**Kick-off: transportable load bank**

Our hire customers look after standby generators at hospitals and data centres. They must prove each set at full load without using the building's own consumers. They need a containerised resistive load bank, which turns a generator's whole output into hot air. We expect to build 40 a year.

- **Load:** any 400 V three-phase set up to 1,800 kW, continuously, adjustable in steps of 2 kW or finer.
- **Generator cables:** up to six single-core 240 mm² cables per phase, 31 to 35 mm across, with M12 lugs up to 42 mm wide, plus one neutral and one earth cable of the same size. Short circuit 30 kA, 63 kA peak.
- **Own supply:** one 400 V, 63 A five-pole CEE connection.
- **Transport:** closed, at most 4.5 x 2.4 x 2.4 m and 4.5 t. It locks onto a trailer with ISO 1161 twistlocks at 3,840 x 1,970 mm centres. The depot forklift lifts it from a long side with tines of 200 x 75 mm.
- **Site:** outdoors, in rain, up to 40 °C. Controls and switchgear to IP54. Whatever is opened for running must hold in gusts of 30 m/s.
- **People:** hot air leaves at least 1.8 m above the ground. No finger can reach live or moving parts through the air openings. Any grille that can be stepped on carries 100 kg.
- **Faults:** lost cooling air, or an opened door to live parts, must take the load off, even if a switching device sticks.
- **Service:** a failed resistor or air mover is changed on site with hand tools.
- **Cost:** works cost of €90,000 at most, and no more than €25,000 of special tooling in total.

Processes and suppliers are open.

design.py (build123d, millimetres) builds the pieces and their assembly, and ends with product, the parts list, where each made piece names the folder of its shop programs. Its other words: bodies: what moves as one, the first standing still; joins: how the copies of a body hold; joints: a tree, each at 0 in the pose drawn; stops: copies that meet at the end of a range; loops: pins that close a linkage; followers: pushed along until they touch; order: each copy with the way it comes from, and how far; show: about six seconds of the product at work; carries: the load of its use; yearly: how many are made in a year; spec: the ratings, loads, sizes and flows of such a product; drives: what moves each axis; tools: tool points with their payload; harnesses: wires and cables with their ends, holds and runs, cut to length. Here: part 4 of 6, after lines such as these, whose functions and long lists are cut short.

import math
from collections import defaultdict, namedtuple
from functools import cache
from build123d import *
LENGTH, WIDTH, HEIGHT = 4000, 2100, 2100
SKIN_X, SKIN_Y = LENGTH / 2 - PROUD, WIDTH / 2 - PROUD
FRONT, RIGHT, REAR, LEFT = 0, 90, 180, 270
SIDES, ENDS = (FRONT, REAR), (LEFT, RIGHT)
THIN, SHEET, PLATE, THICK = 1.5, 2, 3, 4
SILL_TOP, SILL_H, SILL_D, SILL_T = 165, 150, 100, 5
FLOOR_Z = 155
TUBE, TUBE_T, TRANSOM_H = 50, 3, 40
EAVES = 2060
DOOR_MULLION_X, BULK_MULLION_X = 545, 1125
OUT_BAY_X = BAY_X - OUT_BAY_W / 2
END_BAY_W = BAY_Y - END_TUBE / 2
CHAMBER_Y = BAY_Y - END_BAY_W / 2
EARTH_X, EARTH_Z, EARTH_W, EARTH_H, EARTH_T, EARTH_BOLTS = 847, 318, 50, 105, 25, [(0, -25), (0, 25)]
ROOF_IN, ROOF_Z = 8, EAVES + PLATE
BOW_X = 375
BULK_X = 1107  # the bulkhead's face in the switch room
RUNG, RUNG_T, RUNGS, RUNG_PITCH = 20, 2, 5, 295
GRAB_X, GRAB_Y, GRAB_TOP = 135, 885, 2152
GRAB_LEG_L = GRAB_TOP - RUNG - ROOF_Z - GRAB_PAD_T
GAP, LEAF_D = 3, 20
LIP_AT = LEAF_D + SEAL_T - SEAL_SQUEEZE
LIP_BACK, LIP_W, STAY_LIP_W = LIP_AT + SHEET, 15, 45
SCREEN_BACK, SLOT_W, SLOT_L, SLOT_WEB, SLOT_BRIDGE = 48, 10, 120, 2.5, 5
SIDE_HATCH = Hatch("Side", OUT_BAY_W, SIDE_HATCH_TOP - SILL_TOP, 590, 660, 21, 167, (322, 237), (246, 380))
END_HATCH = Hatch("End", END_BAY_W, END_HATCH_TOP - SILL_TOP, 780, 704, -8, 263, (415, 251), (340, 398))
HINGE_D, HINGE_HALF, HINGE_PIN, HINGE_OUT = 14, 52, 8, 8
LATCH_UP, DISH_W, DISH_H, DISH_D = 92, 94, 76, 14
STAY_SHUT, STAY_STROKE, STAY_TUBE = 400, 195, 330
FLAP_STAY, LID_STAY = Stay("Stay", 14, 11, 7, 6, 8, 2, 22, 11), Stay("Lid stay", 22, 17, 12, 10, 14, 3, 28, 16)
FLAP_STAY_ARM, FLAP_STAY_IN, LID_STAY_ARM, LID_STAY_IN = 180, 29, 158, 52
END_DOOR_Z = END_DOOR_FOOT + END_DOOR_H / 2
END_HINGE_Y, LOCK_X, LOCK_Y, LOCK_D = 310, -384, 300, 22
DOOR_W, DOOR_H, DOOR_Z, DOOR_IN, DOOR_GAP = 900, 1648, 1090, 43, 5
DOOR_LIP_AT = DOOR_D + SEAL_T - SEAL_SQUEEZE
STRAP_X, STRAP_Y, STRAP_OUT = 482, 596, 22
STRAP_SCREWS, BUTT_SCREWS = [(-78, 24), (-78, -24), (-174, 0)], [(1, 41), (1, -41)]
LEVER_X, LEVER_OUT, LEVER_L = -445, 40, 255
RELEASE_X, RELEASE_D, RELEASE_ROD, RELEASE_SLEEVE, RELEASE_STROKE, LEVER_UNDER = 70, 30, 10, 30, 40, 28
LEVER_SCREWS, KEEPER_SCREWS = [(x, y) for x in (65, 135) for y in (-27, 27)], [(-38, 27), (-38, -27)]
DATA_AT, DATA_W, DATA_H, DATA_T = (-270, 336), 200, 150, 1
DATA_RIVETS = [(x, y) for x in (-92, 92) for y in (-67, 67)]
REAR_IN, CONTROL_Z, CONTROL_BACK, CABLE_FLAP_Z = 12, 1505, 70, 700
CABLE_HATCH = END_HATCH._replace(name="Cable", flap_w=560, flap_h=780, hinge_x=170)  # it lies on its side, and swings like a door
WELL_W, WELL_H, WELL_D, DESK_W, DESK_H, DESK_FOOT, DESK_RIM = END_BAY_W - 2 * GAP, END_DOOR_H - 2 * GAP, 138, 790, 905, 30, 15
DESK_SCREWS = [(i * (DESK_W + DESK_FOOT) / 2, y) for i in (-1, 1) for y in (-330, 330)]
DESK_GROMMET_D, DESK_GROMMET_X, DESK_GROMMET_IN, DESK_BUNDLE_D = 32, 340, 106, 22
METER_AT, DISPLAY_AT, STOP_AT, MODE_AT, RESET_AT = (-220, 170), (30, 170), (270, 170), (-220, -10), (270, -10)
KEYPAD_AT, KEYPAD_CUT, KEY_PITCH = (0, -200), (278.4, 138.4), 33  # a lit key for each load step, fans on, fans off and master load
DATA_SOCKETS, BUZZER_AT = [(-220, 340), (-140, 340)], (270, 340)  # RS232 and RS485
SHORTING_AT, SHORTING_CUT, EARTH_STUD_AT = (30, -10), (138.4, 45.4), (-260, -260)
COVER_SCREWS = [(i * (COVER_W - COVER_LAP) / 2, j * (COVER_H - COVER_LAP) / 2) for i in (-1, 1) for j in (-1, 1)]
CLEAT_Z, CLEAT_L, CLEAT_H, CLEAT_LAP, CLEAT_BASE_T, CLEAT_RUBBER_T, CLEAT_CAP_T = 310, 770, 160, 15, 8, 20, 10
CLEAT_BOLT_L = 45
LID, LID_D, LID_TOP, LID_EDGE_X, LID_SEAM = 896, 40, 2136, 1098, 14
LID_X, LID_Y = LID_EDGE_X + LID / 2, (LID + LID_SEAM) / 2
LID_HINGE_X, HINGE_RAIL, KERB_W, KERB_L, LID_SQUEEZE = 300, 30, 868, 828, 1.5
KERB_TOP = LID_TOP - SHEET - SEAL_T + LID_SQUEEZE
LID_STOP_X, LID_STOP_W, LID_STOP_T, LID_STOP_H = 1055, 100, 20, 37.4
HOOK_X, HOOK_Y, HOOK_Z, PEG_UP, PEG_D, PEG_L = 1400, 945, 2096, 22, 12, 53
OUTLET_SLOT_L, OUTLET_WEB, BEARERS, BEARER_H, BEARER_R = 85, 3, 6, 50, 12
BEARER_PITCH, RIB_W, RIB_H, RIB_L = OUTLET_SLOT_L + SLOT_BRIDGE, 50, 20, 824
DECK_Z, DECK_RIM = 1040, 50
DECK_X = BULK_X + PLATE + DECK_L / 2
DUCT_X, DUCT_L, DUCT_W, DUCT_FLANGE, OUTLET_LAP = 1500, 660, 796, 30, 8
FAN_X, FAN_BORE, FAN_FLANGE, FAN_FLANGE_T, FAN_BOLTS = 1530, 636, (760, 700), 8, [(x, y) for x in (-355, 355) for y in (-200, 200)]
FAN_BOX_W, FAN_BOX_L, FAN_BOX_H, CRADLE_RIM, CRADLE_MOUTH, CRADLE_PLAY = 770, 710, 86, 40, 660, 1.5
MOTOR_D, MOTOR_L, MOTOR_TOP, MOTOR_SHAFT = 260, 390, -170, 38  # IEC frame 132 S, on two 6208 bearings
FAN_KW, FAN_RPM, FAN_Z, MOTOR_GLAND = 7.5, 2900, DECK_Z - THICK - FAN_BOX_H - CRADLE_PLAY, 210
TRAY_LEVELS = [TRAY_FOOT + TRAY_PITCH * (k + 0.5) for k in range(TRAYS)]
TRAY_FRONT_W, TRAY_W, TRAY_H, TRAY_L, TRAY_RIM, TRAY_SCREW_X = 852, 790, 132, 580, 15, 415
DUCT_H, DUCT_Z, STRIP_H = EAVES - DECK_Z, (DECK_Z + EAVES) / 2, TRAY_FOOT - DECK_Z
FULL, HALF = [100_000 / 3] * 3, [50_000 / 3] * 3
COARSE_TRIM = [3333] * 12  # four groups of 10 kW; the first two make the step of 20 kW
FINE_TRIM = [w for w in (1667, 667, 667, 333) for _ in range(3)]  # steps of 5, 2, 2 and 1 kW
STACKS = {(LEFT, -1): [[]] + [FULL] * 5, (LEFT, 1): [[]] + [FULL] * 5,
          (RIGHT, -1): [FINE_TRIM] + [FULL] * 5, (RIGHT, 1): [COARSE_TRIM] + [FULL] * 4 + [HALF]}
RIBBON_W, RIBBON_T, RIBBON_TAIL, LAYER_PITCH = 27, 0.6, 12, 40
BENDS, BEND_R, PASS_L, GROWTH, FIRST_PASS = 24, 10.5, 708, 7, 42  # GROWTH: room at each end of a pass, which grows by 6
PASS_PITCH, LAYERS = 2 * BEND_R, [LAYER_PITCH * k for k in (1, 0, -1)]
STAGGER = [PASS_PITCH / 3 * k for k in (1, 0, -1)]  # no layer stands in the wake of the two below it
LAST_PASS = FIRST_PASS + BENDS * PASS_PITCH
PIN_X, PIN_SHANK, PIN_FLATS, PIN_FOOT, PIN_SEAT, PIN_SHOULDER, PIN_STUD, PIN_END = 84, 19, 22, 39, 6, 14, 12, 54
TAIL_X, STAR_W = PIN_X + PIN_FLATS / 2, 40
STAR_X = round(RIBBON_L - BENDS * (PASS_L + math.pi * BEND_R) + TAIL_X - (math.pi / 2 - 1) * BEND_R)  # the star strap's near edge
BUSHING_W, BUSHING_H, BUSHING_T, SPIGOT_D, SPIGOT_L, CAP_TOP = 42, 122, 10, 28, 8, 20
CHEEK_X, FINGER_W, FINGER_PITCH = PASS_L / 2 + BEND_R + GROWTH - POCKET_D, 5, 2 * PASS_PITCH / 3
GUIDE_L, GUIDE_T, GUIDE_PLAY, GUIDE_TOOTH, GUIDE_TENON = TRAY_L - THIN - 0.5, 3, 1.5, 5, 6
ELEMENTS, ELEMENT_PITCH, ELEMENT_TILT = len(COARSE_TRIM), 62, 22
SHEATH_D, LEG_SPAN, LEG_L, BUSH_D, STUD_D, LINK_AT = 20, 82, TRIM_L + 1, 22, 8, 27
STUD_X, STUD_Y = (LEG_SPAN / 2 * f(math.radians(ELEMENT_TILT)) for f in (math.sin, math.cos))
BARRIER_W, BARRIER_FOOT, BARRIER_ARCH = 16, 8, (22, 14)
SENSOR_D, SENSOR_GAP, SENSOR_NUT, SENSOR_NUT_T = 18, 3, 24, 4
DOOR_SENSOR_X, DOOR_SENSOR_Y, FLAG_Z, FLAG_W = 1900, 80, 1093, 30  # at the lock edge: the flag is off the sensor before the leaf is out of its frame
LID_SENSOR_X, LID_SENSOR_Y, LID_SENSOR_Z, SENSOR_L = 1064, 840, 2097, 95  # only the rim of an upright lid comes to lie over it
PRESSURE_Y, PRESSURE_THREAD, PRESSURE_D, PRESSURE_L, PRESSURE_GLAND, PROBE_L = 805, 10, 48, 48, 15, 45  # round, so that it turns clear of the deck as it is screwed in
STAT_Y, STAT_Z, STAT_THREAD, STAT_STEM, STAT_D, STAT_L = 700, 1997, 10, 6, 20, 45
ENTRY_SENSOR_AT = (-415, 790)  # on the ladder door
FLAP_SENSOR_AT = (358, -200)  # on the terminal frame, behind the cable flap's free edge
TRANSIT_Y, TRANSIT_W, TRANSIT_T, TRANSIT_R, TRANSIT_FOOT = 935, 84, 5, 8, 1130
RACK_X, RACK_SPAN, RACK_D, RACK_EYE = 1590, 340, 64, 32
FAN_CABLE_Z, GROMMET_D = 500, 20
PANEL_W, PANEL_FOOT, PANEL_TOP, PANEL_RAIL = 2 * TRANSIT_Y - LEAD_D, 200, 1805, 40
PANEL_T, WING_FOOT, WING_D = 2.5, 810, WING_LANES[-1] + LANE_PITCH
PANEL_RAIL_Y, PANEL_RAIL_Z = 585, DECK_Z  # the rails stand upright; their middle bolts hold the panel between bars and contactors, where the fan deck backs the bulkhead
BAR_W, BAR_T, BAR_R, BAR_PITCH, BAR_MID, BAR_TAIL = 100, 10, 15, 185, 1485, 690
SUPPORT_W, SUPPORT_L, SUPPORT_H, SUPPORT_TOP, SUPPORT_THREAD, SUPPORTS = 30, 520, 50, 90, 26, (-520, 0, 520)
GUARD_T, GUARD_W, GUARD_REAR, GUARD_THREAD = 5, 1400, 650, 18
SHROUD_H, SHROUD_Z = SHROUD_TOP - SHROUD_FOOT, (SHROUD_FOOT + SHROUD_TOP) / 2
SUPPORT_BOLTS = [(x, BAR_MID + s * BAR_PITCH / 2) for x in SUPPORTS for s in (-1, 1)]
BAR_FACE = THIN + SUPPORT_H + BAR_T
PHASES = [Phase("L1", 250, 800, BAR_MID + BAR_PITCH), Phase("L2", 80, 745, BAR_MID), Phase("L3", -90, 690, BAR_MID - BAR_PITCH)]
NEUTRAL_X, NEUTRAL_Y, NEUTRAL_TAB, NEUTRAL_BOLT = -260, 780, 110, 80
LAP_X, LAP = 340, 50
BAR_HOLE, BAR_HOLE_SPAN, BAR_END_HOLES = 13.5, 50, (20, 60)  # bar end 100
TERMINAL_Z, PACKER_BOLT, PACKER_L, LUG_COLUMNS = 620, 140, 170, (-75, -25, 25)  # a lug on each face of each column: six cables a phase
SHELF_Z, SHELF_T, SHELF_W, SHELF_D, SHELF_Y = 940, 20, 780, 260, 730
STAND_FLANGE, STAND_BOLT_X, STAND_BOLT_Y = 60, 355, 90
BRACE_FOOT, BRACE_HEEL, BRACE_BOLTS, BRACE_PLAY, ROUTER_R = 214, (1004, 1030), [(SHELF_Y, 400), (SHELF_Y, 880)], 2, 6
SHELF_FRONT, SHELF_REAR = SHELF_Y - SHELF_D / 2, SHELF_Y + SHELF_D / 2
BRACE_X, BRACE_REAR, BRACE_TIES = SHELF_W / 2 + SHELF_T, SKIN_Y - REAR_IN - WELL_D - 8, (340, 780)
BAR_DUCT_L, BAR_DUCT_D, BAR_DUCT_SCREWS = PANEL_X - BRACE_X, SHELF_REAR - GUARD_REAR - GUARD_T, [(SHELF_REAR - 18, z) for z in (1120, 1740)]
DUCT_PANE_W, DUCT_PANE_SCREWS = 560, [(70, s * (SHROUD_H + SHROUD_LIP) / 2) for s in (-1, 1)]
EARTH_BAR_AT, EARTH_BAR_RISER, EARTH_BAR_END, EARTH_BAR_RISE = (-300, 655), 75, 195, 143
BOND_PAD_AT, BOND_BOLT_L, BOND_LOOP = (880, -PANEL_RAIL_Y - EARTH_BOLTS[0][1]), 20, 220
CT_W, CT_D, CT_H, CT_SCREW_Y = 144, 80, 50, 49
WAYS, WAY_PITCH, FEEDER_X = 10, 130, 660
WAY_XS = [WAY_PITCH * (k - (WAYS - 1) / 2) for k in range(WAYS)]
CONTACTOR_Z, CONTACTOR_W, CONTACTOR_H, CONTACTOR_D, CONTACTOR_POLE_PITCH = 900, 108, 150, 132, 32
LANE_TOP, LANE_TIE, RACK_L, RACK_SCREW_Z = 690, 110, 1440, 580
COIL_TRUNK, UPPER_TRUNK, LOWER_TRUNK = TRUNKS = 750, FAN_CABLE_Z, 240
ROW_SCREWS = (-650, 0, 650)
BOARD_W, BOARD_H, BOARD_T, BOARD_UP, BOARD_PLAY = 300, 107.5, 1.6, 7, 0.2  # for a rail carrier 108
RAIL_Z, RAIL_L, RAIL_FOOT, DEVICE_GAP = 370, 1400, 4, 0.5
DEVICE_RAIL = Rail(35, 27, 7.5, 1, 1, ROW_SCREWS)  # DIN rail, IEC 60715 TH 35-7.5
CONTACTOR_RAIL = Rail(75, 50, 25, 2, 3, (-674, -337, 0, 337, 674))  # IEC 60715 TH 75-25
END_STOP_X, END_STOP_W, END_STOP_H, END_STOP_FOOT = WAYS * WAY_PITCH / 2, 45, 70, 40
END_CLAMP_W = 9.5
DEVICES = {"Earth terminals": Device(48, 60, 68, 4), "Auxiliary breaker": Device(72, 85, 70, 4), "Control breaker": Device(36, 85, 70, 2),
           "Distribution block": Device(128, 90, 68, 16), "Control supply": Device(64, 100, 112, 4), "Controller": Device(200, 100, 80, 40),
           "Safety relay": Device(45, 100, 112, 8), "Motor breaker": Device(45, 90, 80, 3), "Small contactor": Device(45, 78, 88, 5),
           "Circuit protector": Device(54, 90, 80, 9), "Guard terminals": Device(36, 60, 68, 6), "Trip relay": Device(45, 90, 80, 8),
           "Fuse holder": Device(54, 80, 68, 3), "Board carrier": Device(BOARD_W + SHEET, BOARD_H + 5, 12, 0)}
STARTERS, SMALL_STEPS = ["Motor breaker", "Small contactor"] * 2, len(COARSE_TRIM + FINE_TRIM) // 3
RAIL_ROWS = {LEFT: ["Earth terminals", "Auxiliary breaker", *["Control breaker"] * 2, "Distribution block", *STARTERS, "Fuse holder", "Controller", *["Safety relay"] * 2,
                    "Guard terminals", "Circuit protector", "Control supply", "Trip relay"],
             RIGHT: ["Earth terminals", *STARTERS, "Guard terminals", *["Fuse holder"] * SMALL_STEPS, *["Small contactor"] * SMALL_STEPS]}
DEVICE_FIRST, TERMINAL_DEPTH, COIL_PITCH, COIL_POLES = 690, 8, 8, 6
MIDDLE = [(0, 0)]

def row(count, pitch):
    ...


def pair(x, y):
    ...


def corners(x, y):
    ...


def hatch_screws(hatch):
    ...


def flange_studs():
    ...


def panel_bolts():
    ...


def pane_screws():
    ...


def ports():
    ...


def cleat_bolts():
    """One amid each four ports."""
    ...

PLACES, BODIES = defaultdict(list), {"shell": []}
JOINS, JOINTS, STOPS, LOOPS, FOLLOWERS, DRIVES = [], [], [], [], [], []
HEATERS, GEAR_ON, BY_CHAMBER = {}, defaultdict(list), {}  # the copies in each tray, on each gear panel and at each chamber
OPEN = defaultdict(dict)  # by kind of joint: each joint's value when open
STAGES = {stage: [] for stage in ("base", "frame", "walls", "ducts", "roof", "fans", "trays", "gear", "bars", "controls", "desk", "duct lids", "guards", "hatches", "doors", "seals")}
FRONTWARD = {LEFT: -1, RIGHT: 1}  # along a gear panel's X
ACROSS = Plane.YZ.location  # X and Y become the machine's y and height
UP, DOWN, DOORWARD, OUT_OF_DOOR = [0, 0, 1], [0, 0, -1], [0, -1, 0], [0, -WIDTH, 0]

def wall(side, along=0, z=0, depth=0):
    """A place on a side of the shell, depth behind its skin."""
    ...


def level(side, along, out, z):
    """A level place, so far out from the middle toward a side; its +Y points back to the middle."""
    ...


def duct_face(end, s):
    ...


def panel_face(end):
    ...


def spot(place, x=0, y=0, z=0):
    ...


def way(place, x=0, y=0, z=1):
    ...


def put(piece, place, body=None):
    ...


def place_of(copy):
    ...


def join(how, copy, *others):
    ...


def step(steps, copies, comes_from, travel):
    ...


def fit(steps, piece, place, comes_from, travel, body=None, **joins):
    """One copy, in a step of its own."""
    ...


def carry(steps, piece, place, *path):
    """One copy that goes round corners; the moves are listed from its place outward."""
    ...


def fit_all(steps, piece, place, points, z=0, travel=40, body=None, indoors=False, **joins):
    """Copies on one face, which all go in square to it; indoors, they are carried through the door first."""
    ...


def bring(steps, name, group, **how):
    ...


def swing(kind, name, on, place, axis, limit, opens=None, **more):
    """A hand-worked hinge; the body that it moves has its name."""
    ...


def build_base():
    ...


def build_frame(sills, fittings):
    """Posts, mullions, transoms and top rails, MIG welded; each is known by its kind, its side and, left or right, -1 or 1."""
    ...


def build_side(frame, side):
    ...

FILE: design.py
def build_end(frame, end, room_roof):
    """Bulkhead, fan deck and roof of a pair of chambers."""
    steps, roof, mullions = STAGES["ducts"], STAGES["roof"], [frame["mullion", (end + 90 * s) % 360, -s] for s in (-1, 1)]
    face = wall(end, 0, 0, SKIN_X - BULK_X)
    bulkhead = fit(steps, "Bulkhead", face, UP, HEIGHT, weld=[*mullions, "Room floor-1"])
    inner = face * Rot(0, 180, 0)
    fit_all(steps, "Panel rail", inner * Rot(0, 0, 90), [(PANEL_RAIL_Z, s * PANEL_RAIL_Y) for s in (-1, 1)], PANEL_RAIL / 2, 100, weld=bulkhead)
    for s in (-1, 1):
        BY_CHAMBER[end, s, "transit"] = fit(STAGES["gear"], "Left transit" if end == LEFT else "Right transit", inner * Pos(-s * TRANSIT_Y, 0), way(inner), 40, glue=[bulkhead])
        BY_CHAMBER[end, s, "grommet"] = fit(STAGES["fans"], "Cable grommet", face * Pos(s * CHAMBER_Y, FAN_CABLE_Z, PLATE), way(face), 950, snap=[bulkhead])
    deck = fit(steps, "Fan deck", level(end, 0, DECK_X, DECK_Z), UP, 1200, weld=[bulkhead, frame["mullion", end], *(frame["transom", (end + 90 * s) % 360, -s] for s in (-1, 1))])
    rails = [frame["rail", side] for side in SIDES]
    plate = fit(roof, "Chamber roof", level(end, 0, BULK_MULLION_X, EAVES), UP, 150, weld=[*rails, frame["rail", end], room_roof])
    join("weld", room_roof, *fit_all(roof, "Sensor cup", level(end, 0, LID_SENSOR_X, ROOF_Z), pair(LID_SENSOR_Y, 0), travel=100))
    hinge_rail = fit(roof, "Hinge rail", wall(end, 0, ROOF_Z + HINGE_RAIL / 2, SKIN_X - LID_EDGE_X - HINGE_RAIL / 2), UP, 100, weld=[room_roof])
    fit(roof, "Lid stop", level(end, 0, LID_STOP_X, ROOF_Z), UP, 100, weld=[room_roof])
    for s in (-1, 1):
        build_fan(end, s, deck)
        build_stack(end, s, deck)
        build_lid(end, s, plate, hinge_rail)
        place = wall(end, s * CHAMBER_Y, END_DOOR_Z) * Rot(0, 0, 90 - 90 * s)
        lip = fit(roof, "Service door lip", place, way(place), 60, weld=[frame["post", end, s], frame["mullion", end], frame["transom", end, s], frame["rail", end]])
        hang_service_door("end door", place, frame["post", end, s], lip, wall(end, s * DOOR_SENSOR_Y, FLAG_Z, SHEET))
        build_guards(end, s, frame["post", end, s])


def build_guards(end, s, post):
    """Air pressure, exhaust heat, lid and door of one chamber."""
    steps, face = STAGES["fans"], duct_face(end, s)
    BY_CHAMBER[end, s, "post"] = post
    nipple = face * Pos(s * (PRESSURE_Y - CHAMBER_Y), DECK_Z + STRIP_H / 2, PLATE)
    BY_CHAMBER[end, s, "pressure"] = carry(steps, "Pressure switch", nipple, way(face, z=PROBE_L + GAP), [0, 0, 80], way(face, z=300))
    BY_CHAMBER[end, s, "door"] = fit(steps, "Door sensor", level(end, s * DOOR_SENSOR_Y, DOOR_SENSOR_X, DECK_Z), UP, 60)
    BY_CHAMBER[end, s, "lid"] = carry(steps, "Barrel sensor", level(end, s * LID_SENSOR_Y, LID_SENSOR_X, LID_SENSOR_Z), [0, 0, -120], way(face, z=-LID_SENSOR_X), [0, 0, -300], OUT_OF_DOOR)
    stat = wall(end, s * STAT_Y, STAT_Z, SKIN_X - BULK_X) * Rot(0, 180, 0)
    BY_CHAMBER[end, s, "heat"] = carry(steps, "Thermostat", stat, way(stat, z=1200), [0, 0, -300], OUT_OF_DOOR)


def build_fan(end, s, deck):
    place, out, name = level(end, s * CHAMBER_Y, FAN_X, FAN_Z), way(wall(end), z=900), f"fan {len(DRIVES) + 1}"
    box = fit(STAGES["ducts"], "Fan box", place * Pos(0, 0, CRADLE_PLAY), DOWN, 100, weld=[deck])
    fit(STAGES["ducts"], "Fan cradle", place * Pos(0, 0, -FAN_FLANGE_T), DOWN, 100, weld=[box])
    casing, motor, rotor = put("Fan casing", place), put("Fan motor", place), put("Fan rotor", place, name)
    BY_CHAMBER[end, s, "motor"] = motor
    BY_CHAMBER[end, s, "deck"] = deck
    STAGES["fans"].append({"put": [casing, motor, rotor], "path": [out]})
    bolts = [put("Washer bolt M8x16", place * Pos(x, y, -FAN_FLANGE_T - THICK) * Rot(180, 0, 0)) for x, y in FAN_BOLTS]
    STAGES["fans"].append({"put": bolts, "path": [[0, 0, -60], out]})
    JOINTS.append({"name": name, "type": "hinge", "on": "shell", "moves": name, "at": spot(place, z=MOTOR_TOP), "axis": UP})
    torque = FAN_KW * 1000 / (FAN_RPM * math.tau / 60)
    DRIVES.append({"joint": name, "by": [motor, rotor], "rated": round(torque, 1), "peak": round(2.2 * torque), "speed": FAN_RPM * 6, "brake": False})


def build_stack(end, s, deck):
    """A hot duct with its six slots."""
    steps, face = STAGES["ducts"], duct_face(end, s)
    out, middle = way(face), face * Pos(0, DUCT_Z)
    liner = fit(steps, "Duct liner", middle, UP, 1100, weld=[deck])
    fit(steps, "Heat shield", middle, UP, 1100, weld=[deck, liner])
    fit(steps, "Foot strip" if STACKS[end, s][0] else "Tall foot strip", face * Pos(0, DECK_Z, PLATE / 2) * Rot(0, 90 - 90 * s, 0), UP, 1100, weld=[liner])
    fit(steps, "Head strip", face * Pos(0, EAVES - STRIP_H / 2), UP, 1100, weld=[liner])
    rack = wall(end, s * (TRANSIT_Y - RACK_EYE), DUCT_Z, SKIN_X - RACK_X) * Rot(0, 90 * s, 0)
    BY_CHAMBER[end, s, "rack"] = fit(steps, "Side rack", rack, UP, 1100, weld=[deck])
    for z, watts in zip(TRAY_LEVELS, STACKS[end, s]):
        if not watts:
            continue
        place = face * Pos(0, z)
        tray, HEATERS[end, s, z] = build_ribbon_tray(place, watts, s) if watts in (FULL, HALF) else build_trim_tray(place, watts)
        bring(STAGES["trays"], f"tray {len(HEATERS)}", tray, **{"from": out, "travel": 850})
        if watts in (COARSE_TRIM, FINE_TRIM):
            fit(STAGES["trays"], "Terminal barrier", place * Pos(0, 0, SHEET), out, 200)
            fit_all(STAGES["trays"], "Barrier screw", place, pair(TRAY_SCREW_X, 0), SHEET + BARRIER_FOOT, 200)
        else:
            fit_all(STAGES["trays"], "Tray screw", place, pair(TRAY_SCREW_X, 0), SHEET, 200)


def build_ribbon_tray(upright, watts, s):
    """Welded up in a jig, with its cold pins toward the side s; four short welds hold the frame on the front. Gives the nuts that hold the leads' lugs."""
    place, steps = upright * Rot(0, 0, 90 - 90 * s), []
    out, behind, poles = way(place), way(place, z=-1), [(PIN_X, s * y) for y in LAYERS]
    piece, t = ("Resistor ribbon", RIBBON_T) if watts == FULL else ("Thin resistor ribbon", RIBBON_T / 2)
    ribbons = [put(piece, place * Pos(0, s * y, shift - FIRST_PASS)) for y, shift in zip(LAYERS, STAGGER)]
    step(steps, ribbons, out, 40)
    carry(steps, "Ribbon guide", upright, [0, 0, -GUIDE_TOOTH], way(place, -TRAY_W / 2, 0, 0))
    pins = [put("Cold pin", place * Pos(*at) * Rot(0, 0, 90)) for at in poles]
    step(steps, pins, out, 40)
    for pin, copy in zip(pins, ribbons):
        join("weld", copy, pin)
    fit(steps, "Star strap", upright * Pos(s * (STAR_X + STAR_W / 2), 0, -LAST_PASS - t / 2), behind, 60, weld=ribbons)
    for name, turn in (("Cheek", 180), ("Far cheek", 0)):
        side = place * Rot(0, 0, turn) * Rot(0, 90, 0) * Pos(0, 0, -CHEEK_X)
        fit(steps, name, side, way(side, z=-1), 40)
    fit(steps, "Bushing", place * Pos(PIN_X, 0), out, 80)
    front = fit(steps, "Tray front", place, out, 80)
    fit(steps, "Tray frame", upright, behind, DUCT_L, weld=[front])
    fit(steps, "Bushing cap", place * Pos(PIN_X, 0), out, 80)
    return steps, fit_all(steps, "Terminal nuts", place, poles, CAP_TOP)


def build_trim_tray(place, watts):
    """The leads go to the upper studs, and the star point is on the lower; gives the elements."""
    steps, behind = [], way(place, z=-1)
    front = fit(steps, "Trim front", place, way(place), 20)
    fit(steps, "Carrier plate", place, behind, 20)
    fit(steps, "Trim frame", place, behind, DUCT_L, weld=[front])
    elements = [put(f"Element {w} W", place * Pos(x, 0) * Rot(0, 0, -ELEMENT_TILT)) for w, x in zip(watts, row(ELEMENTS, ELEMENT_PITCH))]
    step(steps, elements, behind, DUCT_L)
    fit_all(steps, "Element nut", place, flange_studs(), SHEET, 60)
    carry(steps, "Star bar", place * Pos(-STUD_X, -STUD_Y, LINK_AT), way(place, 0, BARRIER_W, 0), way(place, z=40))
    return steps, elements


def weld_hinges(steps, body, leaf, host, places):
    """Each place lies on the axis, with +Y toward the host; hand is the way the pin points along X."""
    for place, hand in places:
        pin = put("Hinge pin right" if hand > 0 else "Hinge pin left", place)
        socket = put("Hinge socket", place * Pos(hand * HINGE_HALF / 2, 0) * Rot(0, 0, 180), body)
        step(steps, [pin, socket], way(place), 40)
        join("weld", pin, host)
        join("weld", socket, leaf)


def hang_stay(steps, size, body, host, place, hinge, x, arm, floor, seat=-SHEET):
    """A stay between a floor and its seat on a leaf that hangs toward -Y from its hinge (y, z). Gives the leaf's foot, tube and rod, and the angle at full stroke."""
    moving = Vector(x, hinge[0] - arm, seat - size.up)
    rise = moving.Z - floor - size.up
    fixed = Vector(x, moving.Y - math.sqrt(STAY_SHUT**2 - rise**2), floor + size.up)
    lean = Rot(math.degrees(math.asin(rise / STAY_SHUT)), 0, 0)
    lower, upper = place * Pos(fixed), place * Pos(moving)
    feet = put(f"{size.name} foot", lower), put(f"{size.name} foot", upper * Rot(0, 180, 0), body)
    stay = [put(f"{size.name} tube", lower * lean, f"{body} stay"), put(f"{size.name} rod", upper * lean, f"{body} rod")]
    step(steps, [*feet, *stay], way(place), 100)
    join("weld", feet[0], host)
    JOINTS.append({"name": f"{body} stay", "type": "hinge", "on": "shell", "moves": f"{body} stay", "at": spot(lower), "axis": way(place, 1, 0, 0)})
    JOINTS.append({"name": f"{body} rod", "type": "slide", "on": f"{body} stay", "moves": f"{body} rod", "at": spot(lower * lean, y=STAY_TUBE), "axis": way(lower * lean, 0, 1, 0)})
    LOOPS.append({"between": [f"{body} rod", body], "at": spot(upper), "axis": way(place, 1, 0, 0)})
    a, b = (Vector(hinge[0] - v.Y, v.Z - hinge[1]) for v in (moving, fixed))
    spread = math.acos((a.length**2 + b.length**2 - (STAY_SHUT + STAY_STROKE) ** 2) / (2 * a.length * b.length))
    angle = math.floor(10 * math.degrees(spread - math.atan2(a.Y, a.X) + math.atan2(b.Y, b.X))) / 10
    STOPS.append({"joint": body, "at": angle, "between": stay})
    return feet[1], stay, angle


def build_lid(end, s, plate, hinge_rail):
    roof, steps, name = STAGES["roof"], STAGES["hatches"], f"lid {len(OPEN['lid']) + 1}"
    outlet = level(end, s * CHAMBER_Y, DUCT_X, ROOF_Z)
    bearer = fit(roof, "Screen bearer", outlet * Pos(0, 0, -BEARER_H / 2), UP, 100, weld=[plate])
    fit(roof, "Outlet screen", outlet, UP, 100, weld=[plate, bearer])
    kerb = fit(roof, "Kerb", level(end, s * LID_Y, LID_X, KERB_TOP), UP, 100, weld=[plate])
    place, hinge = level(end, s * LID_Y, LID_X, LID_TOP), (LID / 2 + HINGE_OUT, -LID_D - GAP / 2)
    foot, stay, angle = hang_stay(roof, LID_STAY, name, plate, place, hinge, -s * (LID / 2 - LID_STAY_IN), LID_STAY_ARM, ROOF_Z - LID_TOP, -SHEET - RIB_H)
    fit(steps, "Lid seal", level(end, s * LID_Y, LID_X, KERB_TOP), UP, 60, glue=[kerb])
    bench = []
    lid = fit(bench, "Roof lid", place, UP, 100, name)
    ribs = [fit(bench, "Lid rib", place * Pos(0, k * (hinge[0] - LID_STAY_ARM), -SHEET - RIB_H / 2), DOWN, 100, name, weld=[lid]) for k in (1, 1 / 3, -1 / 3, -1)]
    join("weld", ribs[0], foot)
    bring(steps, name, bench, **{"from": UP, "travel": 100})
    weld_hinges(steps, name, lid, hinge_rail, [(place * Pos(k * LID_HINGE_X, *hinge) * Rot(-90, 0, 0), -k) for k in (-1, 1)])
    pivot = wall((end + 90 * s) % 360, -s * HOOK_X, HOOK_Z, SKIN_Y - HOOK_Y)
    fit(steps, "Lid peg", pivot * Pos(0, PEG_UP, LID_Y + LID / 2 - HOOK_Y), UP, 60, name, weld=[lid])
    base, lever = put("Lid latch base", pivot), put("Lid lever right" if s < 0 else "Lid lever left", pivot, f"{name} lever")
    step(steps, [base, lever], way(pivot), 150)
    join("weld", base, plate)
    swing("lid lever", f"{name} lever", "shell", pivot, (0, 0, s), 75)
    swing("lid", name, "shell", place * Pos(0, *hinge), (-1, 0, 0), angle, after={f"{name} lever": 75}, holds_by=stay)


def hang_flap(steps, kind, hatch, place, host, liner, on_shell=False):
    """Stay, seal, flap, latch and hinges in the lined opening of the host plate. The flap that is hung on the shell gets its latch on the bench; it swings sideways, and needs no stay."""
    name, out, bench = f"{kind} {len(OPEN[kind]) + 1}", way(place), [] if on_shell else steps
    hinge = (hatch.flap_h / 2, HINGE_OUT)
    if not on_shell:
        foot, stay, angle = hang_stay(steps, FLAP_STAY, name, liner, place, hinge, hatch.flap_w / 2 - FLAP_STAY_IN, FLAP_STAY_ARM, -LIP_AT)
    fit(steps, f"{hatch.name} flap seal", place, out, 60, glue=[liner])
    leaf = fit(bench, f"{hatch.name} flap", place, out, 60, name)
    centre, handle = place * Pos(0, LATCH_UP - hatch.flap_h / 2), f"{name} handle"
    step(bench, [put("Latch dish", centre, name), put("Key cap", centre, name), put("T handle", centre, handle)], out, 80)
    fit(bench, "Latch bracket", centre, way(place, z=-1), 60, name)
    fit(bench, "Latch cam", centre, way(place, z=-1), 60, handle)
    if on_shell:
        hook = {"at": spot(place, 0, LIP_W - (hatch.flap_h + GAP) / 2, -LIP_BACK), "axis": way(place, 1, 0, 0), "angle": 3}  # the cam is hooked behind the lip
        bring(steps, name, bench, turn=hook, path=[way(place, 0, 15, 0), way(place, z=140)])
    weld_hinges(steps, name, leaf, host, [(place * Pos(s * hatch.hinge_x, *hinge), -s) for s in (-1, 1)])
    if on_shell:
        swing(kind, name, "shell", place * Pos(0, *hinge), (-1, 0, 0), 179, 110, after={handle: 90})
    else:
        join("weld", leaf, foot)
        swing(kind, name, "shell", place * Pos(0, *hinge), (-1, 0, 0), angle, after={handle: 90}, holds_by=stay)
    swing(f"{kind} handle", handle, name, centre, (0, 0, 1), 90)


def build_hatch(hatch, place, hosts):
    """The whole hatch comes off its seat, so that a fan can be drawn out."""
    fit(STAGES["walls"], f"{hatch.name} hatch seat", place, way(place), 40, weld=hosts)
    steps, opening = [], place * Pos(0, hatch.flap_up)
    plate = fit(steps, f"{hatch.name} hatch frame", place, way(place), 20)
    liner = fit(steps, f"{hatch.name} hatch collar", opening, way(place, z=-1), 40, weld=[plate])
    hang_flap(steps, "inlet", hatch, opening, plate, liner)
    fit(steps, f"{hatch.name} inlet screen", opening, way(place, z=-1), 40, weld=[liner])
    bring(STAGES["hatches"], f"hatch {len(OPEN['inlet'])}", steps, **{"from": way(place), "travel": 80})
    fit_all(STAGES["hatches"], "Hatch screw", place, hatch_screws(hatch))


def hang_service_door(kind, place, host, lip, flag=None):
    name, out, steps, locks = f"{kind} {len(OPEN[kind]) + 1}", way(place), [], {}
    leaf = fit(steps, "Service door", place, out, 40, name)
    if flag is not None:
        fit(steps, "Door flag", flag, way(place, z=-1), 40, name, weld=[leaf])
    for k, y in enumerate(row(2, 2 * LOCK_Y), 1):
        centre = locks[f"{name} lock {k}"] = place * Pos(LOCK_X, y) * Rot(0, 0, -90)
        step(steps, [put("Lock body", centre, name), put("Lock insert", centre, f"{name} lock {k}")], out, 60)
        fit(steps, "Barrel nut", centre, way(place, z=-1), 50, name)
        fit(steps, "Lock cam", centre, way(place, z=-1), 40, f"{name} lock {k}")
    fit(STAGES["doors"], "Service door seal", place, out, 60, glue=[lip])
    axis = place * Pos((END_BAY_W - GAP) / 2, 0, HINGE_OUT)
    hook = {"at": spot(place, LIP_W - END_BAY_W / 2, 0, -LIP_BACK), "axis": way(place, 0, -1, 0), "angle": 3}  # the cams are hooked behind the lip
    bring(STAGES["doors"], name, steps, turn=hook, path=[way(place, 15, 0, 0), way(place, z=140)])
    upward = -round(way(place, 0, 1, 0)[2])
    weld_hinges(STAGES["doors"], name, leaf, host, [(axis * Pos(0, y) * Rot(0, 0, -90), upward) for y in row(2, 2 * END_HINGE_Y)])
    swing(kind, name, "shell", axis, (0, 1, 0), 180, 110, after=dict.fromkeys(locks, 90))
    for lock, centre in locks.items():
        swing(f"{kind} lock", lock, name, centre, (0, 0, 1), 90)


def build_ladder_door(hosts):
    place, name, steps = wall(FRONT, 0, DOOR_Z, DOOR_IN), "ladder door", []
    behind, doors = way(place, z=-1), STAGES["doors"]
    surround = fit(STAGES["walls"], "Door surround", place, DOORWARD, 80, weld=hosts)
    liner = fit(STAGES["walls"], "Door collar", place, behind, 80, weld=[surround])
    sensor = place * Pos(*ENTRY_SENSOR_AT)
    fit(STAGES["walls"], "Sensor bracket", sensor * Pos(0, 0, -DOOR_LIP_AT - SHEET), behind, 80, weld=[liner])
    BY_CHAMBER[LEFT, 1, "entry"] = fit(STAGES["controls"], "Entry sensor", sensor * Pos(0, 0, -PLATE - SENSOR_GAP), DOORWARD, 160)
    fit(doors, "Door seal", place, DOORWARD, 120, glue=[liner])
    recess = fit(steps, "Ladder recess", place, behind, 60, name)  # until the leaf is on, its long sides spring, and are clamped onto the rungs for welding
    fit_all(steps, "Rung", place, [(0, y) for y in row(RUNGS, RUNG_PITCH)], -RUNG / 2, body=name, weld=recess)
    fit(steps, "Ladder door", place, DOORWARD, 60, name, weld=[recess])
    fit(steps, "Data plate", place * Pos(*DATA_AT), DOORWARD, 20, name)
    fit_all(steps, "Plate rivet", place * Pos(*DATA_AT), DATA_RIVETS, DATA_T, body=name)
    bring(doors, name, steps, **{"from": DOORWARD, "travel": 180})
    for y in row(2, 2 * STRAP_Y):
        at = place * Pos(STRAP_X, y)
        step(doors, [put("Hinge butt", at), put("Hinge strap", at, name)], DOORWARD, 80)
        fit_all(doors, "Door screw", at, BUTT_SCREWS, 5, 80)
        fit_all(doors, "Door screw", at, STRAP_SCREWS, 5, 80, name)
    at = place * Pos(LEVER_X, 0)
    step(doors, [put("Door latch body", at, name), put("Door lever", at, "door lever"), put("Door release", at * Pos(RELEASE_X, 0), "door release")], DOORWARD, 160)
    fit_all(doors, "Door screw", at, LEVER_SCREWS, 5, 80, name)
    carry(doors, "Door keeper", at, [0, 0, 80], [0, -80, 0])
    fit_all(doors, "Door screw", at, KEEPER_SCREWS, 5, 80)
    swing(name, name, "shell", place * Pos(STRAP_X, 0, STRAP_OUT), (0, 1, 0), 120, 100, after={"door lever": 30})
    swing("door lever", "door lever", name, at * Pos(0, 0, LEVER_OUT), (0, -1, 0), 30)
    JOINTS.append({"name": "door release", "type": "slide", "on": name, "moves": "door release", "at": spot(at, RELEASE_X), "axis": DOORWARD, "range": [0, RELEASE_STROKE]})
    FOLLOWERS.append({"joint": "door release", "between": ["Door release-1", "Door lever-1"], "toward": 1})


def build_desk(place):
    """The control panel gets its devices on the bench, and is wired before it is screwed into its well."""
    steps, out = [], way(place)
    panel = fit(steps, "Control panel", place, out, 60)
    stud = place * Pos(*EARTH_STUD_AT) * Rot(0, 180, 0)
    fit(steps, "Earth stud", stud, out, 40, press=[panel])
    fit(steps, "Earth nut", stud * Pos(0, 0, SHEET), DOORWARD, 80)
    for piece, at in (("Power meter", METER_AT), ("Touch display", DISPLAY_AT), ("Step keypad", KEYPAD_AT), ("Shorting block", SHORTING_AT)):
        GEAR_ON[REAR, piece] = fit_all(steps, piece, place, [at], travel=80, snap=panel)
    for piece, points in (("Stop button", [STOP_AT]), ("Mode selector", [MODE_AT]), ("Push button", [RESET_AT]), ("Buzzer", [BUZZER_AT]), ("Data socket", DATA_SOCKETS)):
        GEAR_ON[REAR, piece] = fit_all(steps, piece, place, points, travel=80)
    step(steps, [put("Barrel nut", place * Pos(*at)) for at in (STOP_AT, MODE_AT, RESET_AT, BUZZER_AT, *DATA_SOCKETS)], DOORWARD, 60)
    bring(STAGES["desk"], "desk", steps, **{"from": out, "travel": 200})
    fit_all(STAGES["desk"], "Gear screw", place, DESK_SCREWS, CONTROL_BACK + PANEL_T + SHEET - WELL_D, 200)


def build_cleat(place, panel):
    """The generator's cables come in under the flap, which is therefore shut in use."""
    steps, inner, path = STAGES["fans"], place * Pos(0, 0, -CLEAT_BASE_T), ([0, -300, 0], [0, 0, 200], OUT_OF_DOOR)
    base = fit(STAGES["walls"], "Cleat base", place, DOORWARD, 60, weld=[panel])
    join("glue", rubber := carry(steps, "Cleat rubber", inner, *path), base)
    carry(steps, "Cleat cap", inner * Pos(0, 0, -CLEAT_RUBBER_T), *path)
    fit_all(steps, f"Washer bolt M10x{CLEAT_BOLT_L}", place, cleat_bolts(), travel=80)
    fit_all(STAGES["seals"], "Port plug", inner, ports(), travel=80, press=rubber)


def build_rear_bay(hosts):
    """Cable flap and control door"""
    face, steps = wall(REAR, 0, 0, REAR_IN), STAGES["walls"]
    panel, place = fit(steps, "Rear panel", face, way(face), 60, weld=hosts), face * Pos(0, CONTROL_Z)
    liner = fit(steps, "Control collar", place, DOORWARD, 60, weld=[panel])
    well = fit(steps, "Control well", place, DOORWARD, 60, weld=[liner])
    grommet = place * Pos(DESK_GROMMET_X, PANEL_T - WELL_H / 2, -DESK_GROMMET_IN) * Rot(-90, 0, 0)
    join("snap", carry(STAGES["gear"], "Desk grommet", grommet, [0, 0, 60], way(face, z=200)), well)
    build_desk(place * Pos(0, 0, -CONTROL_BACK))
    opening = face * Pos(0, CABLE_FLAP_Z)
    sideways = opening * Rot(0, 0, 90)
    throat = fit(steps, "Cable hatch collar", sideways, DOORWARD, 60, weld=[panel])
    fit(steps, "Terminal frame", opening, DOORWARD, 60, weld=[throat])
    GEAR_ON[REAR, "flap sensor"].append(fit(STAGES["controls"], "Flap sensor", opening * Pos(*FLAP_SENSOR_AT, -SHEET - SENSOR_GAP), way(face), 160))
    build_cleat(face * Pos(0, CLEAT_Z, -PLATE), panel)
    seat = opening * Pos(0, 0, -SCREEN_BACK)
    fit(STAGES["guards"], "Terminal cover", seat, way(face), 100)
    fit_all(STAGES["guards"], "Gear screw", seat, COVER_SCREWS, GUARD_T, 100)
    hang_flap(STAGES["guards"], "cable flap", CABLE_HATCH, sideways, panel, throat, on_shell=True)
    hang_service_door("control door", place, panel, liner)


def build_contactor_row(steps, end, place):
    """Each contactor is hung on the rail's upper lip and swung down until its catch snaps in; the two end stops follow."""
    out, (first, *inner, last) = way(place), CONTACTOR_RAIL.screws
    rail = fit(steps, "Contactor rail", place, out, 160)
    fit_all(steps, "Gear screw", place, [(x, 0) for x in inner], CONTACTOR_RAIL.t, 160)
    contactors = GEAR_ON[end, "Load contactor"] = [put("Load contactor", place * Pos(x, 0, CONTACTOR_RAIL.h)) for x in WAY_XS]
    hook = {"at": spot(place, 0, CONTACTOR_RAIL.w / 2, CONTACTOR_RAIL.h), "axis": way(place, -1, 0, 0), "angle": 5}
    steps.append({"put": contactors, "turn": hook, "path": [way(place, 0, 2 * CONTACTOR_RAIL.hook, 0), way(place, z=160)]})
    for copy in contactors:
        join("snap", copy, rail)
    step(steps, [put("End stop", place * Rot(0, 0, turn) * Pos(END_STOP_X, 0, CONTACTOR_RAIL.t)) for turn in (0, 180)], out, 160)
    fit_all(steps, "Gear screw", place, [(first, 0), (last, 0)], CONTACTOR_RAIL.t + PLATE, 160)

def build_device_row(steps, end, place):
    """The small devices and the relay board's carrier, side by side between two end clamps."""
    out, face, edge, clipped = way(place), place * Pos(0, 0, DEVICE_RAIL.h), DEVICE_FIRST, []
    rail = fit(steps, "Device rail", place, out, 160)
    fit_all(steps, "Gear screw", place, [(x, 0) for x in DEVICE_RAIL.screws], DEVICE_RAIL.t, 160)
    for piece in (*RAIL_ROWS[end], "Board carrier"):
        clipped.append(copy := put(piece, face * Pos(edge - DEVICES[piece].w / 2, 0)))
        GEAR_ON[end, piece].append(copy)
        join("snap", copy, rail)
        edge -= DEVICES[piece].w + DEVICE_GAP
    step(steps, clipped, out, 40)
    GEAR_ON[end, "Relay board"].append(carry(steps, "Relay board", place_of(clipped[-1]) * Pos(-SHEET / 2, 0, BOARD_UP), way(place, -BOARD_W - 10, 0, 0), way(place, z=160)))
    for s, x in ((1, DEVICE_FIRST + DEVICE_GAP), (-1, edge)):
        fit(steps, "End clamp", face * Pos(x + s * END_CLAMP_W / 2, 0), way(place, s, 0, 0), PANEL_W / 2 - abs(x), clamp=[rail])
    if end == RIGHT:
        holder, size = GEAR_ON[end, "Fuse holder"][SMALL_STEPS // 2], DEVICES["Fuse holder"]
        comb = carry(steps, "Comb bar", place_of(holder) * Pos((size.w + DEVICE_GAP) / 2, size.h / 2), [0, 0, 15], way(place, z=160))
        join("clamp", comb, holder)


def build_gear_panel(end):
    """Built up on the bench, and carried in through the door."""
    place, steps = panel_face(end), []
    GEAR_ON[end, "Gear panel"].append(fit(steps, "Gear panel", place, way(place), 40))
    fit(steps, "Bar trough", place * Pos(0, SHROUD_Z) * Rot(0, 0, 90 - 90 * FRONTWARD[end]) * Pos(GUARD_W / 2 - GUARD_REAR, 0), way(place), 40)
    fit_all(steps, "Bar support", place, [(x, BAR_MID) for x in SUPPORTS], THIN, 100)
    fit_all(steps, "Bolt M10x25", place * Rot(0, 180, 0), SUPPORT_BOLTS, PANEL_T)
    for piece, z, screw_z, under_head in (*(("Wiring duct", z, z, THICK) for z in TRUNKS), ("Lead rack", 0, RACK_SCREW_Z, SHEET)):
        GEAR_ON[end, piece].append(fit(steps, piece, place * Pos(0, z), way(place), 160))
        fit_all(steps, "Gear screw", place, [(x, screw_z) for x in ROW_SCREWS], under_head, 160)
    build_contactor_row(steps, end, place * Pos(0, CONTACTOR_Z))
    build_device_row(steps, end, place * Pos(0, RAIL_Z))
    sill = DOOR_Z - (PANEL_TOP + PANEL_FOOT) / 2
    bring(STAGES["gear"], f"gear panel {len(PLACES['Gear panel'])}", steps, path=[way(place, z=340), [0, -30, 0], way(place, z=360), [0, 0, sill], OUT_OF_DOOR])
    for duct in GEAR_ON[end, "Wiring duct"]:
        join("snap", carry(STAGES["duct lids"], "Duct lid", place_of(duct), way(place, z=250), [0, -120, 200], way(place, z=450), OUT_OF_DOOR), duct)
    return place


def build_side_bars(end, panel):
    """The duct goes in first, for it lies behind the bars."""
    steps, s = STAGES["bars"], FRONTWARD[end]
    x = s * (BRACE_X + BAR_DUCT_L / 2)
    carry(STAGES["gear"], "Bar duct", Pos(x, SHELF_REAR, SHROUD_Z) * Rot(90, 0, 90 - 90 * s), [-x, 0, 0], OUT_OF_DOOR)
    screws = [put("Gear screw", panel * Pos(-s * y, z, PANEL_T)) for y, z in BAR_DUCT_SCREWS]
    STAGES["gear"].append({"put": screws, "path": [way(panel, z=300), [0, -400, 0], way(panel, z=500), OUT_OF_DOOR]})
    bars = GEAR_ON[end, "bars"] = [put(f"Side bar {phase.name}", Pos(0, 0, phase.z) * Rot(0, 90 - 90 * s, 0)) for phase in PHASES]
    steps.append({"put": bars, "path": [[0, -3 * BAR_T, 0], way(panel, z=700), OUT_OF_DOOR]})
    fit_all(steps, "Washer bolt M10x30", panel, [(x, phase.z) for x in SUPPORTS for phase in PHASES], BAR_FACE, 700, indoors=True)


def build_fuse_row(end, panel):
    front = FRONTWARD[end]  # the strip at the bars' tail feeds the small steps, or the meter
    GEAR_ON[end, "Fuse strip"] = [put("Fuse strip", panel * Pos(x, BAR_MID, BAR_FACE)) for x in WAY_XS]
    GEAR_ON[end, "feeder"] = [put("Feeder strip" if end == RIGHT else "Meter strip", panel * Pos(front * FEEDER_X, BAR_MID, BAR_FACE))]
    strips = GEAR_ON[end, "Fuse strip"] + GEAR_ON[end, "feeder"]
    STAGES["bars"].append({"put": strips, "path": [[0, 0, 25], way(panel, z=200), [0, -100, 0], way(panel, z=600), OUT_OF_DOOR]})
    for copy in strips:
        join("snap", copy, GEAR_ON[end, "bars"][-1])
    guard = panel * Pos(0, 0, THIN + SUPPORT_TOP + GUARD_T / 2) * Rot(0, 90 - 90 * front, 0) * Pos(0, 0, -GUARD_T / 2)
    carry(STAGES["bars"], "Bar guard", guard, way(panel, z=200), [0, -100, 0], way(panel, z=500), OUT_OF_DOOR)
    fit_all(STAGES["bars"], "Long screw", panel, SUPPORT_BOLTS, THIN + SUPPORT_TOP + GUARD_T, 700, indoors=True)


def bolt_bars(steps, place):
    """Two M12 through 30 of copper or laminate; the place lies between their heads. Gives the bolts."""
    fit(steps, "Nut plate", place * Pos(0, 0, -3 * BAR_T), way(place, z=-1), 25)
    return fit_all(steps, "Bar bolt", place, pair(BAR_HOLE_SPAN / 2, 0), travel=55)


def build_incomer():
    """Cable terminals, transformers and feed bars on their shelf."""
    steps, top, facing = [], Pos(0, SHELF_Y, SHELF_Z + SHELF_T), Rot(90, 0, 0)
    fit(steps, "Bar shelf", Pos(0, SHELF_Y, SHELF_Z), UP, 40)
    step(steps, [put("Shelf stand", Pos(0, SHELF_Y, FLOOR_Z) * Rot(0, 0, turn)) for turn in (0, 180)], DOWN, 40)
    fit_all(steps, "Bolt M8x30", top, corners(STAND_BOLT_X, STAND_BOLT_Y))
    fit(steps, "Neutral bar", Pos(NEUTRAL_X, NEUTRAL_Y, 0) * facing, UP, 500)
    GEAR_ON[REAR, "neutral bolts"] = bolt_bars(steps, Pos(NEUTRAL_X, NEUTRAL_Y - NEUTRAL_BOLT, SHELF_Z + SHELF_T + BAR_T))
    fit_all(steps, "Current transformer", top, [(phase.x, phase.y - SHELF_Y) for phase in PHASES])
    fit_all(steps, "Long screw", top, [(phase.x, phase.y - SHELF_Y + y) for phase in PHASES for y in row(2, 2 * CT_SCREW_Y)], THICK, 80)
    for phase in PHASES:
        fit(steps, f"Left feed bar {phase.name}", Pos(0, phase.y + BAR_T, 0) * facing, UP, 1250)
        fit(steps, "Terminal packer", Pos(phase.x, phase.y, 0) * facing, DOWN, 620)
        fit(steps, f"Right feed bar {phase.name}", Pos(0, phase.y - BAR_T, 0) * facing, UP, 1250)
        bolt_bars(steps, Pos(phase.x, phase.y - 1.5 * BAR_T, TERMINAL_Z + PACKER_BOLT) * facing)
    bring(STAGES["bars"], "incomer", steps, path=[[0, -400, 0], [0, 0, 140], OUT_OF_DOOR])
    feet = [put("Washer bolt M8x16", Pos(x, SHELF_Y + y, FLOOR_Z + THICK)) for x, y in corners(STAND_BOLT_X, STAND_BOLT_Y)]
    STAGES["bars"].append({"put": feet, "path": [[0, 0, 40], [0, -400, 0], [0, 0, 120], OUT_OF_DOOR]})


def build_earthing():
    """The earth bar on its pad, and a bolt for each gear panel's bond on the other two."""
    steps, top = STAGES["bars"], FLOOR_Z + EARTH_T
    place = Pos(*EARTH_BAR_AT, top)
    carry(steps, "Earth bar", place, [0, 0, 120], OUT_OF_DOOR)
    fit_all(steps, "Washer bolt M10x30", place, EARTH_BOLTS, BAR_T, 160, indoors=True)
    riser = place * Pos(0, EARTH_BAR_RISER - BAR_T / 2, EARTH_BAR_RISE / 2) * Rot(90, 0, 0)
    GEAR_ON[REAR, "earth bolt"] = fit_all(steps, "Washer bolt M8x16", riser, MIDDLE, travel=200)
    for end, (x, y) in zip(ENDS, pair(*BOND_PAD_AT)):
        GEAR_ON[end, "pad bolt"].append(carry(steps, "Pin bolt", Pos(x, y, top) * Pos(*EARTH_BOLTS[0]), [0, 0, 140], [-x, 0, 0], OUT_OF_DOOR))


def build_brace(s):
    """It slides over the side bars from the front; the duct's end is screwed to it, and the pane shuts the duct."""
    steps, x = STAGES["bars"], s * BRACE_X
    carry(steps, "Bar brace", Pos(x - (s + 1) * SHELF_T / 2, 0, 0) * ACROSS, [0, -500, 0], [-x, 0, 80], OUT_OF_DOOR)
    for piece, under_head, spots in (("Bolt M8x30", 0, BRACE_BOLTS), ("Long screw", PANEL_T, BAR_DUCT_SCREWS)):
        screws = [put(piece, Pos(x + s * under_head, y, z) * Rot(0, 90 * s, 0)) for y, z in spots]
        steps.append({"put": screws, "path": [[s * 40, 0, 0], [0, -400, 0], [-x, 0, 0], OUT_OF_DOOR]})
    pane = Pos(x, GUARD_REAR + GUARD_T, SHROUD_Z) * Rot(90, 0, 90 - 90 * s)
    carry(steps, "Duct pane", pane, [0, -80, 0], [-s * (BRACE_X + DUCT_PANE_W / 2), 0, 0], OUT_OF_DOOR)
    fit_all(steps, "Gear screw", pane, DUCT_PANE_SCREWS, GUARD_T, 200)


def build_switch_room():
    panels, steps = {end: build_gear_panel(end) for end in ENDS}, STAGES["bars"]
    for end, panel in panels.items():
        spots = [(-FRONTWARD[end] * y, z) for y, z in panel_bolts()]
        GEAR_ON[end, "panel bolts"] = fit_all(STAGES["gear"], "Washer bolt M8x16", panel, spots, travel=800, indoors=True)
    build_side_bars(RIGHT, panels[RIGHT])
    build_incomer()
    build_side_bars(LEFT, panels[LEFT])
    laps = [Pos(s * LAP_X, phase.y - BAR_T - s * BAR_T / 2, phase.z) * Rot(90, 0, 90) for phase in PHASES for s in (-1, 1)]
    steps.append({"put": [put("Nut plate", lap * Pos(0, 0, -2 * BAR_T)) for lap in laps], "path": [[0, 10, 0], [0, 0, -BAR_PITCH / 2], OUT_OF_DOOR]})
    step(steps, [put("Lap bolt", lap * Pos(*at)) for lap in laps for at in pair(BAR_HOLE_SPAN / 2, 0)], DOORWARD, 50)
    build_earthing()
    for end, panel in panels.items():
        build_brace(FRONTWARD[end])
        build_fuse_row(end, panel)
    steps, pane = STAGES["guards"], Pos(0, SHELF_FRONT, 0) * Rot(90, 0, 0)
    carry(steps, "Rear guard", pane, [0, -40, 0], [20, 0, 125], OUT_OF_DOOR)
    screws = [put("Long screw", pane * Pos(*at, GUARD_T)) for at in pane_screws()[:-2]]
    steps.append({"put": screws, "path": [[0, -40, 0], [0, 0, 100], OUT_OF_DOOR]})
    fit(steps, "Bar roof", pane, DOORWARD, WIDTH)
    fit_all(steps, "Long screw", pane, pane_screws()[-2:], GUARD_T + SHEET, WIDTH)


def build_machine():
    frame = build_frame(*build_base())
    bays = {side: [frame["sill", side], frame["rail", side], frame["jamb", side, -1], frame["jamb", side, 1]] for side in SIDES}
    for side in SIDES:
        build_side(frame, side)
        for s in (-1, 1):
            build_hatch(SIDE_HATCH, wall(side, s * OUT_BAY_X, SILL_TOP + SIDE_HATCH.h / 2), [frame["sill", side], *(frame[kind, side, s] for kind in ("post", "mullion", "transom"))])
    for end in ENDS:
        for s in (-1, 1):
            build_hatch(END_HATCH, wall(end, s * CHAMBER_Y, SILL_TOP + END_HATCH.h / 2), [frame["sill", end], frame["post", end, s], frame["mullion", end], frame["transom", end, s]])
    steps, rails = STAGES["roof"], [frame["rail", side] for side in SIDES]
    bows = [fit(steps, "Roof bow", wall(end, 0, EAVES - TUBE / 2, SKIN_X - x), UP, 150, weld=rails) for end in ENDS for x in (BULK_MULLION_X, BOW_X)]
    roof = fit(steps, "Room roof", Pos(0, 0, EAVES), UP, 150, weld=[*rails, *bows])
    for end in ENDS:
        build_end(frame, end, roof)
    grab, pad = wall(FRONT, 0, 0, SKIN_Y - GRAB_Y), fit(steps, "Grab pad", Pos(0, -GRAB_Y, ROOF_Z), UP, 100, weld=[roof])
    legs = [fit(steps, "Grab leg", grab * Pos(*at), UP, 100, weld=[pad]) for at in pair(GRAB_X, GRAB_TOP - RUNG - GRAB_LEG_L / 2)]
    fit(steps, "Rung", grab * Pos(0, GRAB_TOP - RUNG / 2), UP, 40, weld=legs)
    build_rear_bay(bays[REAR])
    build_switch_room()
    build_ladder_door(bays[FRONT])


# ---------------------------------------------------------------- Wiring
HARNESSES = []
LINES = {"L1": "brown", "L2": "black", "L3": "grey"}
MAINS = {**LINES, "N": "blue"}
SIGNAL, PLUS, MINUS = "1 mm2 600 V white", "1.5 mm2 600 V red", "1.5 mm2 600 V blue"  # insulated for the mains wires whose ducts they share
EARTH = "mm2 silicone green-yellow"
CORE_COLOURS = ("white", "brown", "green", "yellow", "grey", "pink", "blue", "red")  # DIN 47100
DATA_PAIR, SUPPLY_PAIR, GUARD_PAIR = "2x0.25 screened twisted pair", "2x1.5 PTFE cable", "2x0.75 PTFE cable"
WRAPPED = {"cover": "spiral"}
FAN_AMPS, AUXILIARY_AMPS, CONTROL_AMPS, CHANNEL_AMPS = 14, 58, 4, 2


class Harness:
    """Ends and holds are known by short names, and placed in the frame of the face that they lie on. The load's leads go in once the ducts are shut."""

    def __init__(self, name, after="Duct lid-6"):
        self.name, self.after, self.ends, self.holds, self.runs, self.wires, self.cables = name, after, {}, {}, [], [], []

    def end(self, key, on, by, face, at, out, across=(1, 0, 0), **more):
        self.ends[key] = {"on": on, "by": by, "at": spot(face, *at), "out": way(face, *Vector(out).normalized()), "row": way(face, *across), **more}
        return key

    def hold(self, face, at, along, **how):
        key = f"h{len(self.holds) + 1}"
        self.holds[key] = {"at": spot(face, *at), "along": way(face, *along), **how}
        return key

    def run(self, *stations, **how):
        """Ends, holds and, between them, the corners round which the fitter dresses the wires."""
        self.runs.append({"via": list(stations), "dressed": True, **how})

    def wire(self, net, size, amps, *pins):
        """From the first pin on through the others."""
        self.wires += [[net, a, b, size, round(amps, 2)] for a, b in zip(pins, pins[1:])]

    def cable(self, kind, start, finish, cores, amps=0.05, colours=CORE_COLOURS):
        """For each core's net, its pins at the start and at the finish."""
        self.cables.append({"kind": kind, "from": start, "to": finish, "cores": [[net, str(a), str(b), colour, amps] for (net, (a, b)), colour in zip(cores.items(), colours)]})

    def phases(self, name, mm2, amps, *ends, lines=LINES):
        for pole, (line, colour) in enumerate(lines.items(), 1):
            self.wire(f"{name}_{line}", f"{mm2} mm2 silicone {colour}", amps if line in LINES else 2, *(f"{end}.{pole}" for end in ends))

    def finish(self):
        """A fork where only two runs meet is just a corner, unless a conduit ends there."""
        for key in [key for key, hold in self.holds.items() if hold.keys() == {"at", "along"}]:
            meeting = [run for run in self.runs if key in run["via"]]
            if len(meeting) == 2 and not any(key in run["via"][1:-1] or "conduit" in run.get("cover", "") for run in meeting):
                before, after = (run["via"][1:] if run["via"][0] == key else run["via"][-2::-1] for run in meeting)
                self.runs = [run for run in self.runs if run not in meeting]
                self.run(*before[::-1], self.holds.pop(key)["at"], *after, **{"cover": run["cover"] for run in meeting if "cover" in run})
        for run in self.runs:
            run["via"] = [entry for station in run["via"] for entry in ([station, 0] if isinstance(station, str) else [station])][:-1]
        HARNESSES.append({"name": self.name, "after": self.after, "ends": self.ends, "holds": self.holds, "runs": self.runs, "wires": self.wires, "cables": self.cables})


class Trunk:
    """A straight stretch of a harness, in a duct or wrapped, with a fork or a hold wherever one is asked for."""

    def __init__(self, loom, face, origin, along, duct=None):
        self.loom, self.face, self.origin, self.along, self.duct, self.forks = loom, face, Vector(origin), Vector(along), duct, {}

    def fork(self, distance, aside=(0, 0, 0), **hold):
        if distance not in self.forks:
            self.forks[distance] = self.loom.hold(self.face, self.origin + self.along * distance + aside, self.along, **hold)
        return self.forks[distance]

    def finish(self):
        forks = [fork for _, fork in sorted(self.forks.items())]
        if len(forks) > 1:
            self.loom.run(*forks, **({"in": self.duct} if self.duct else WRAPPED))
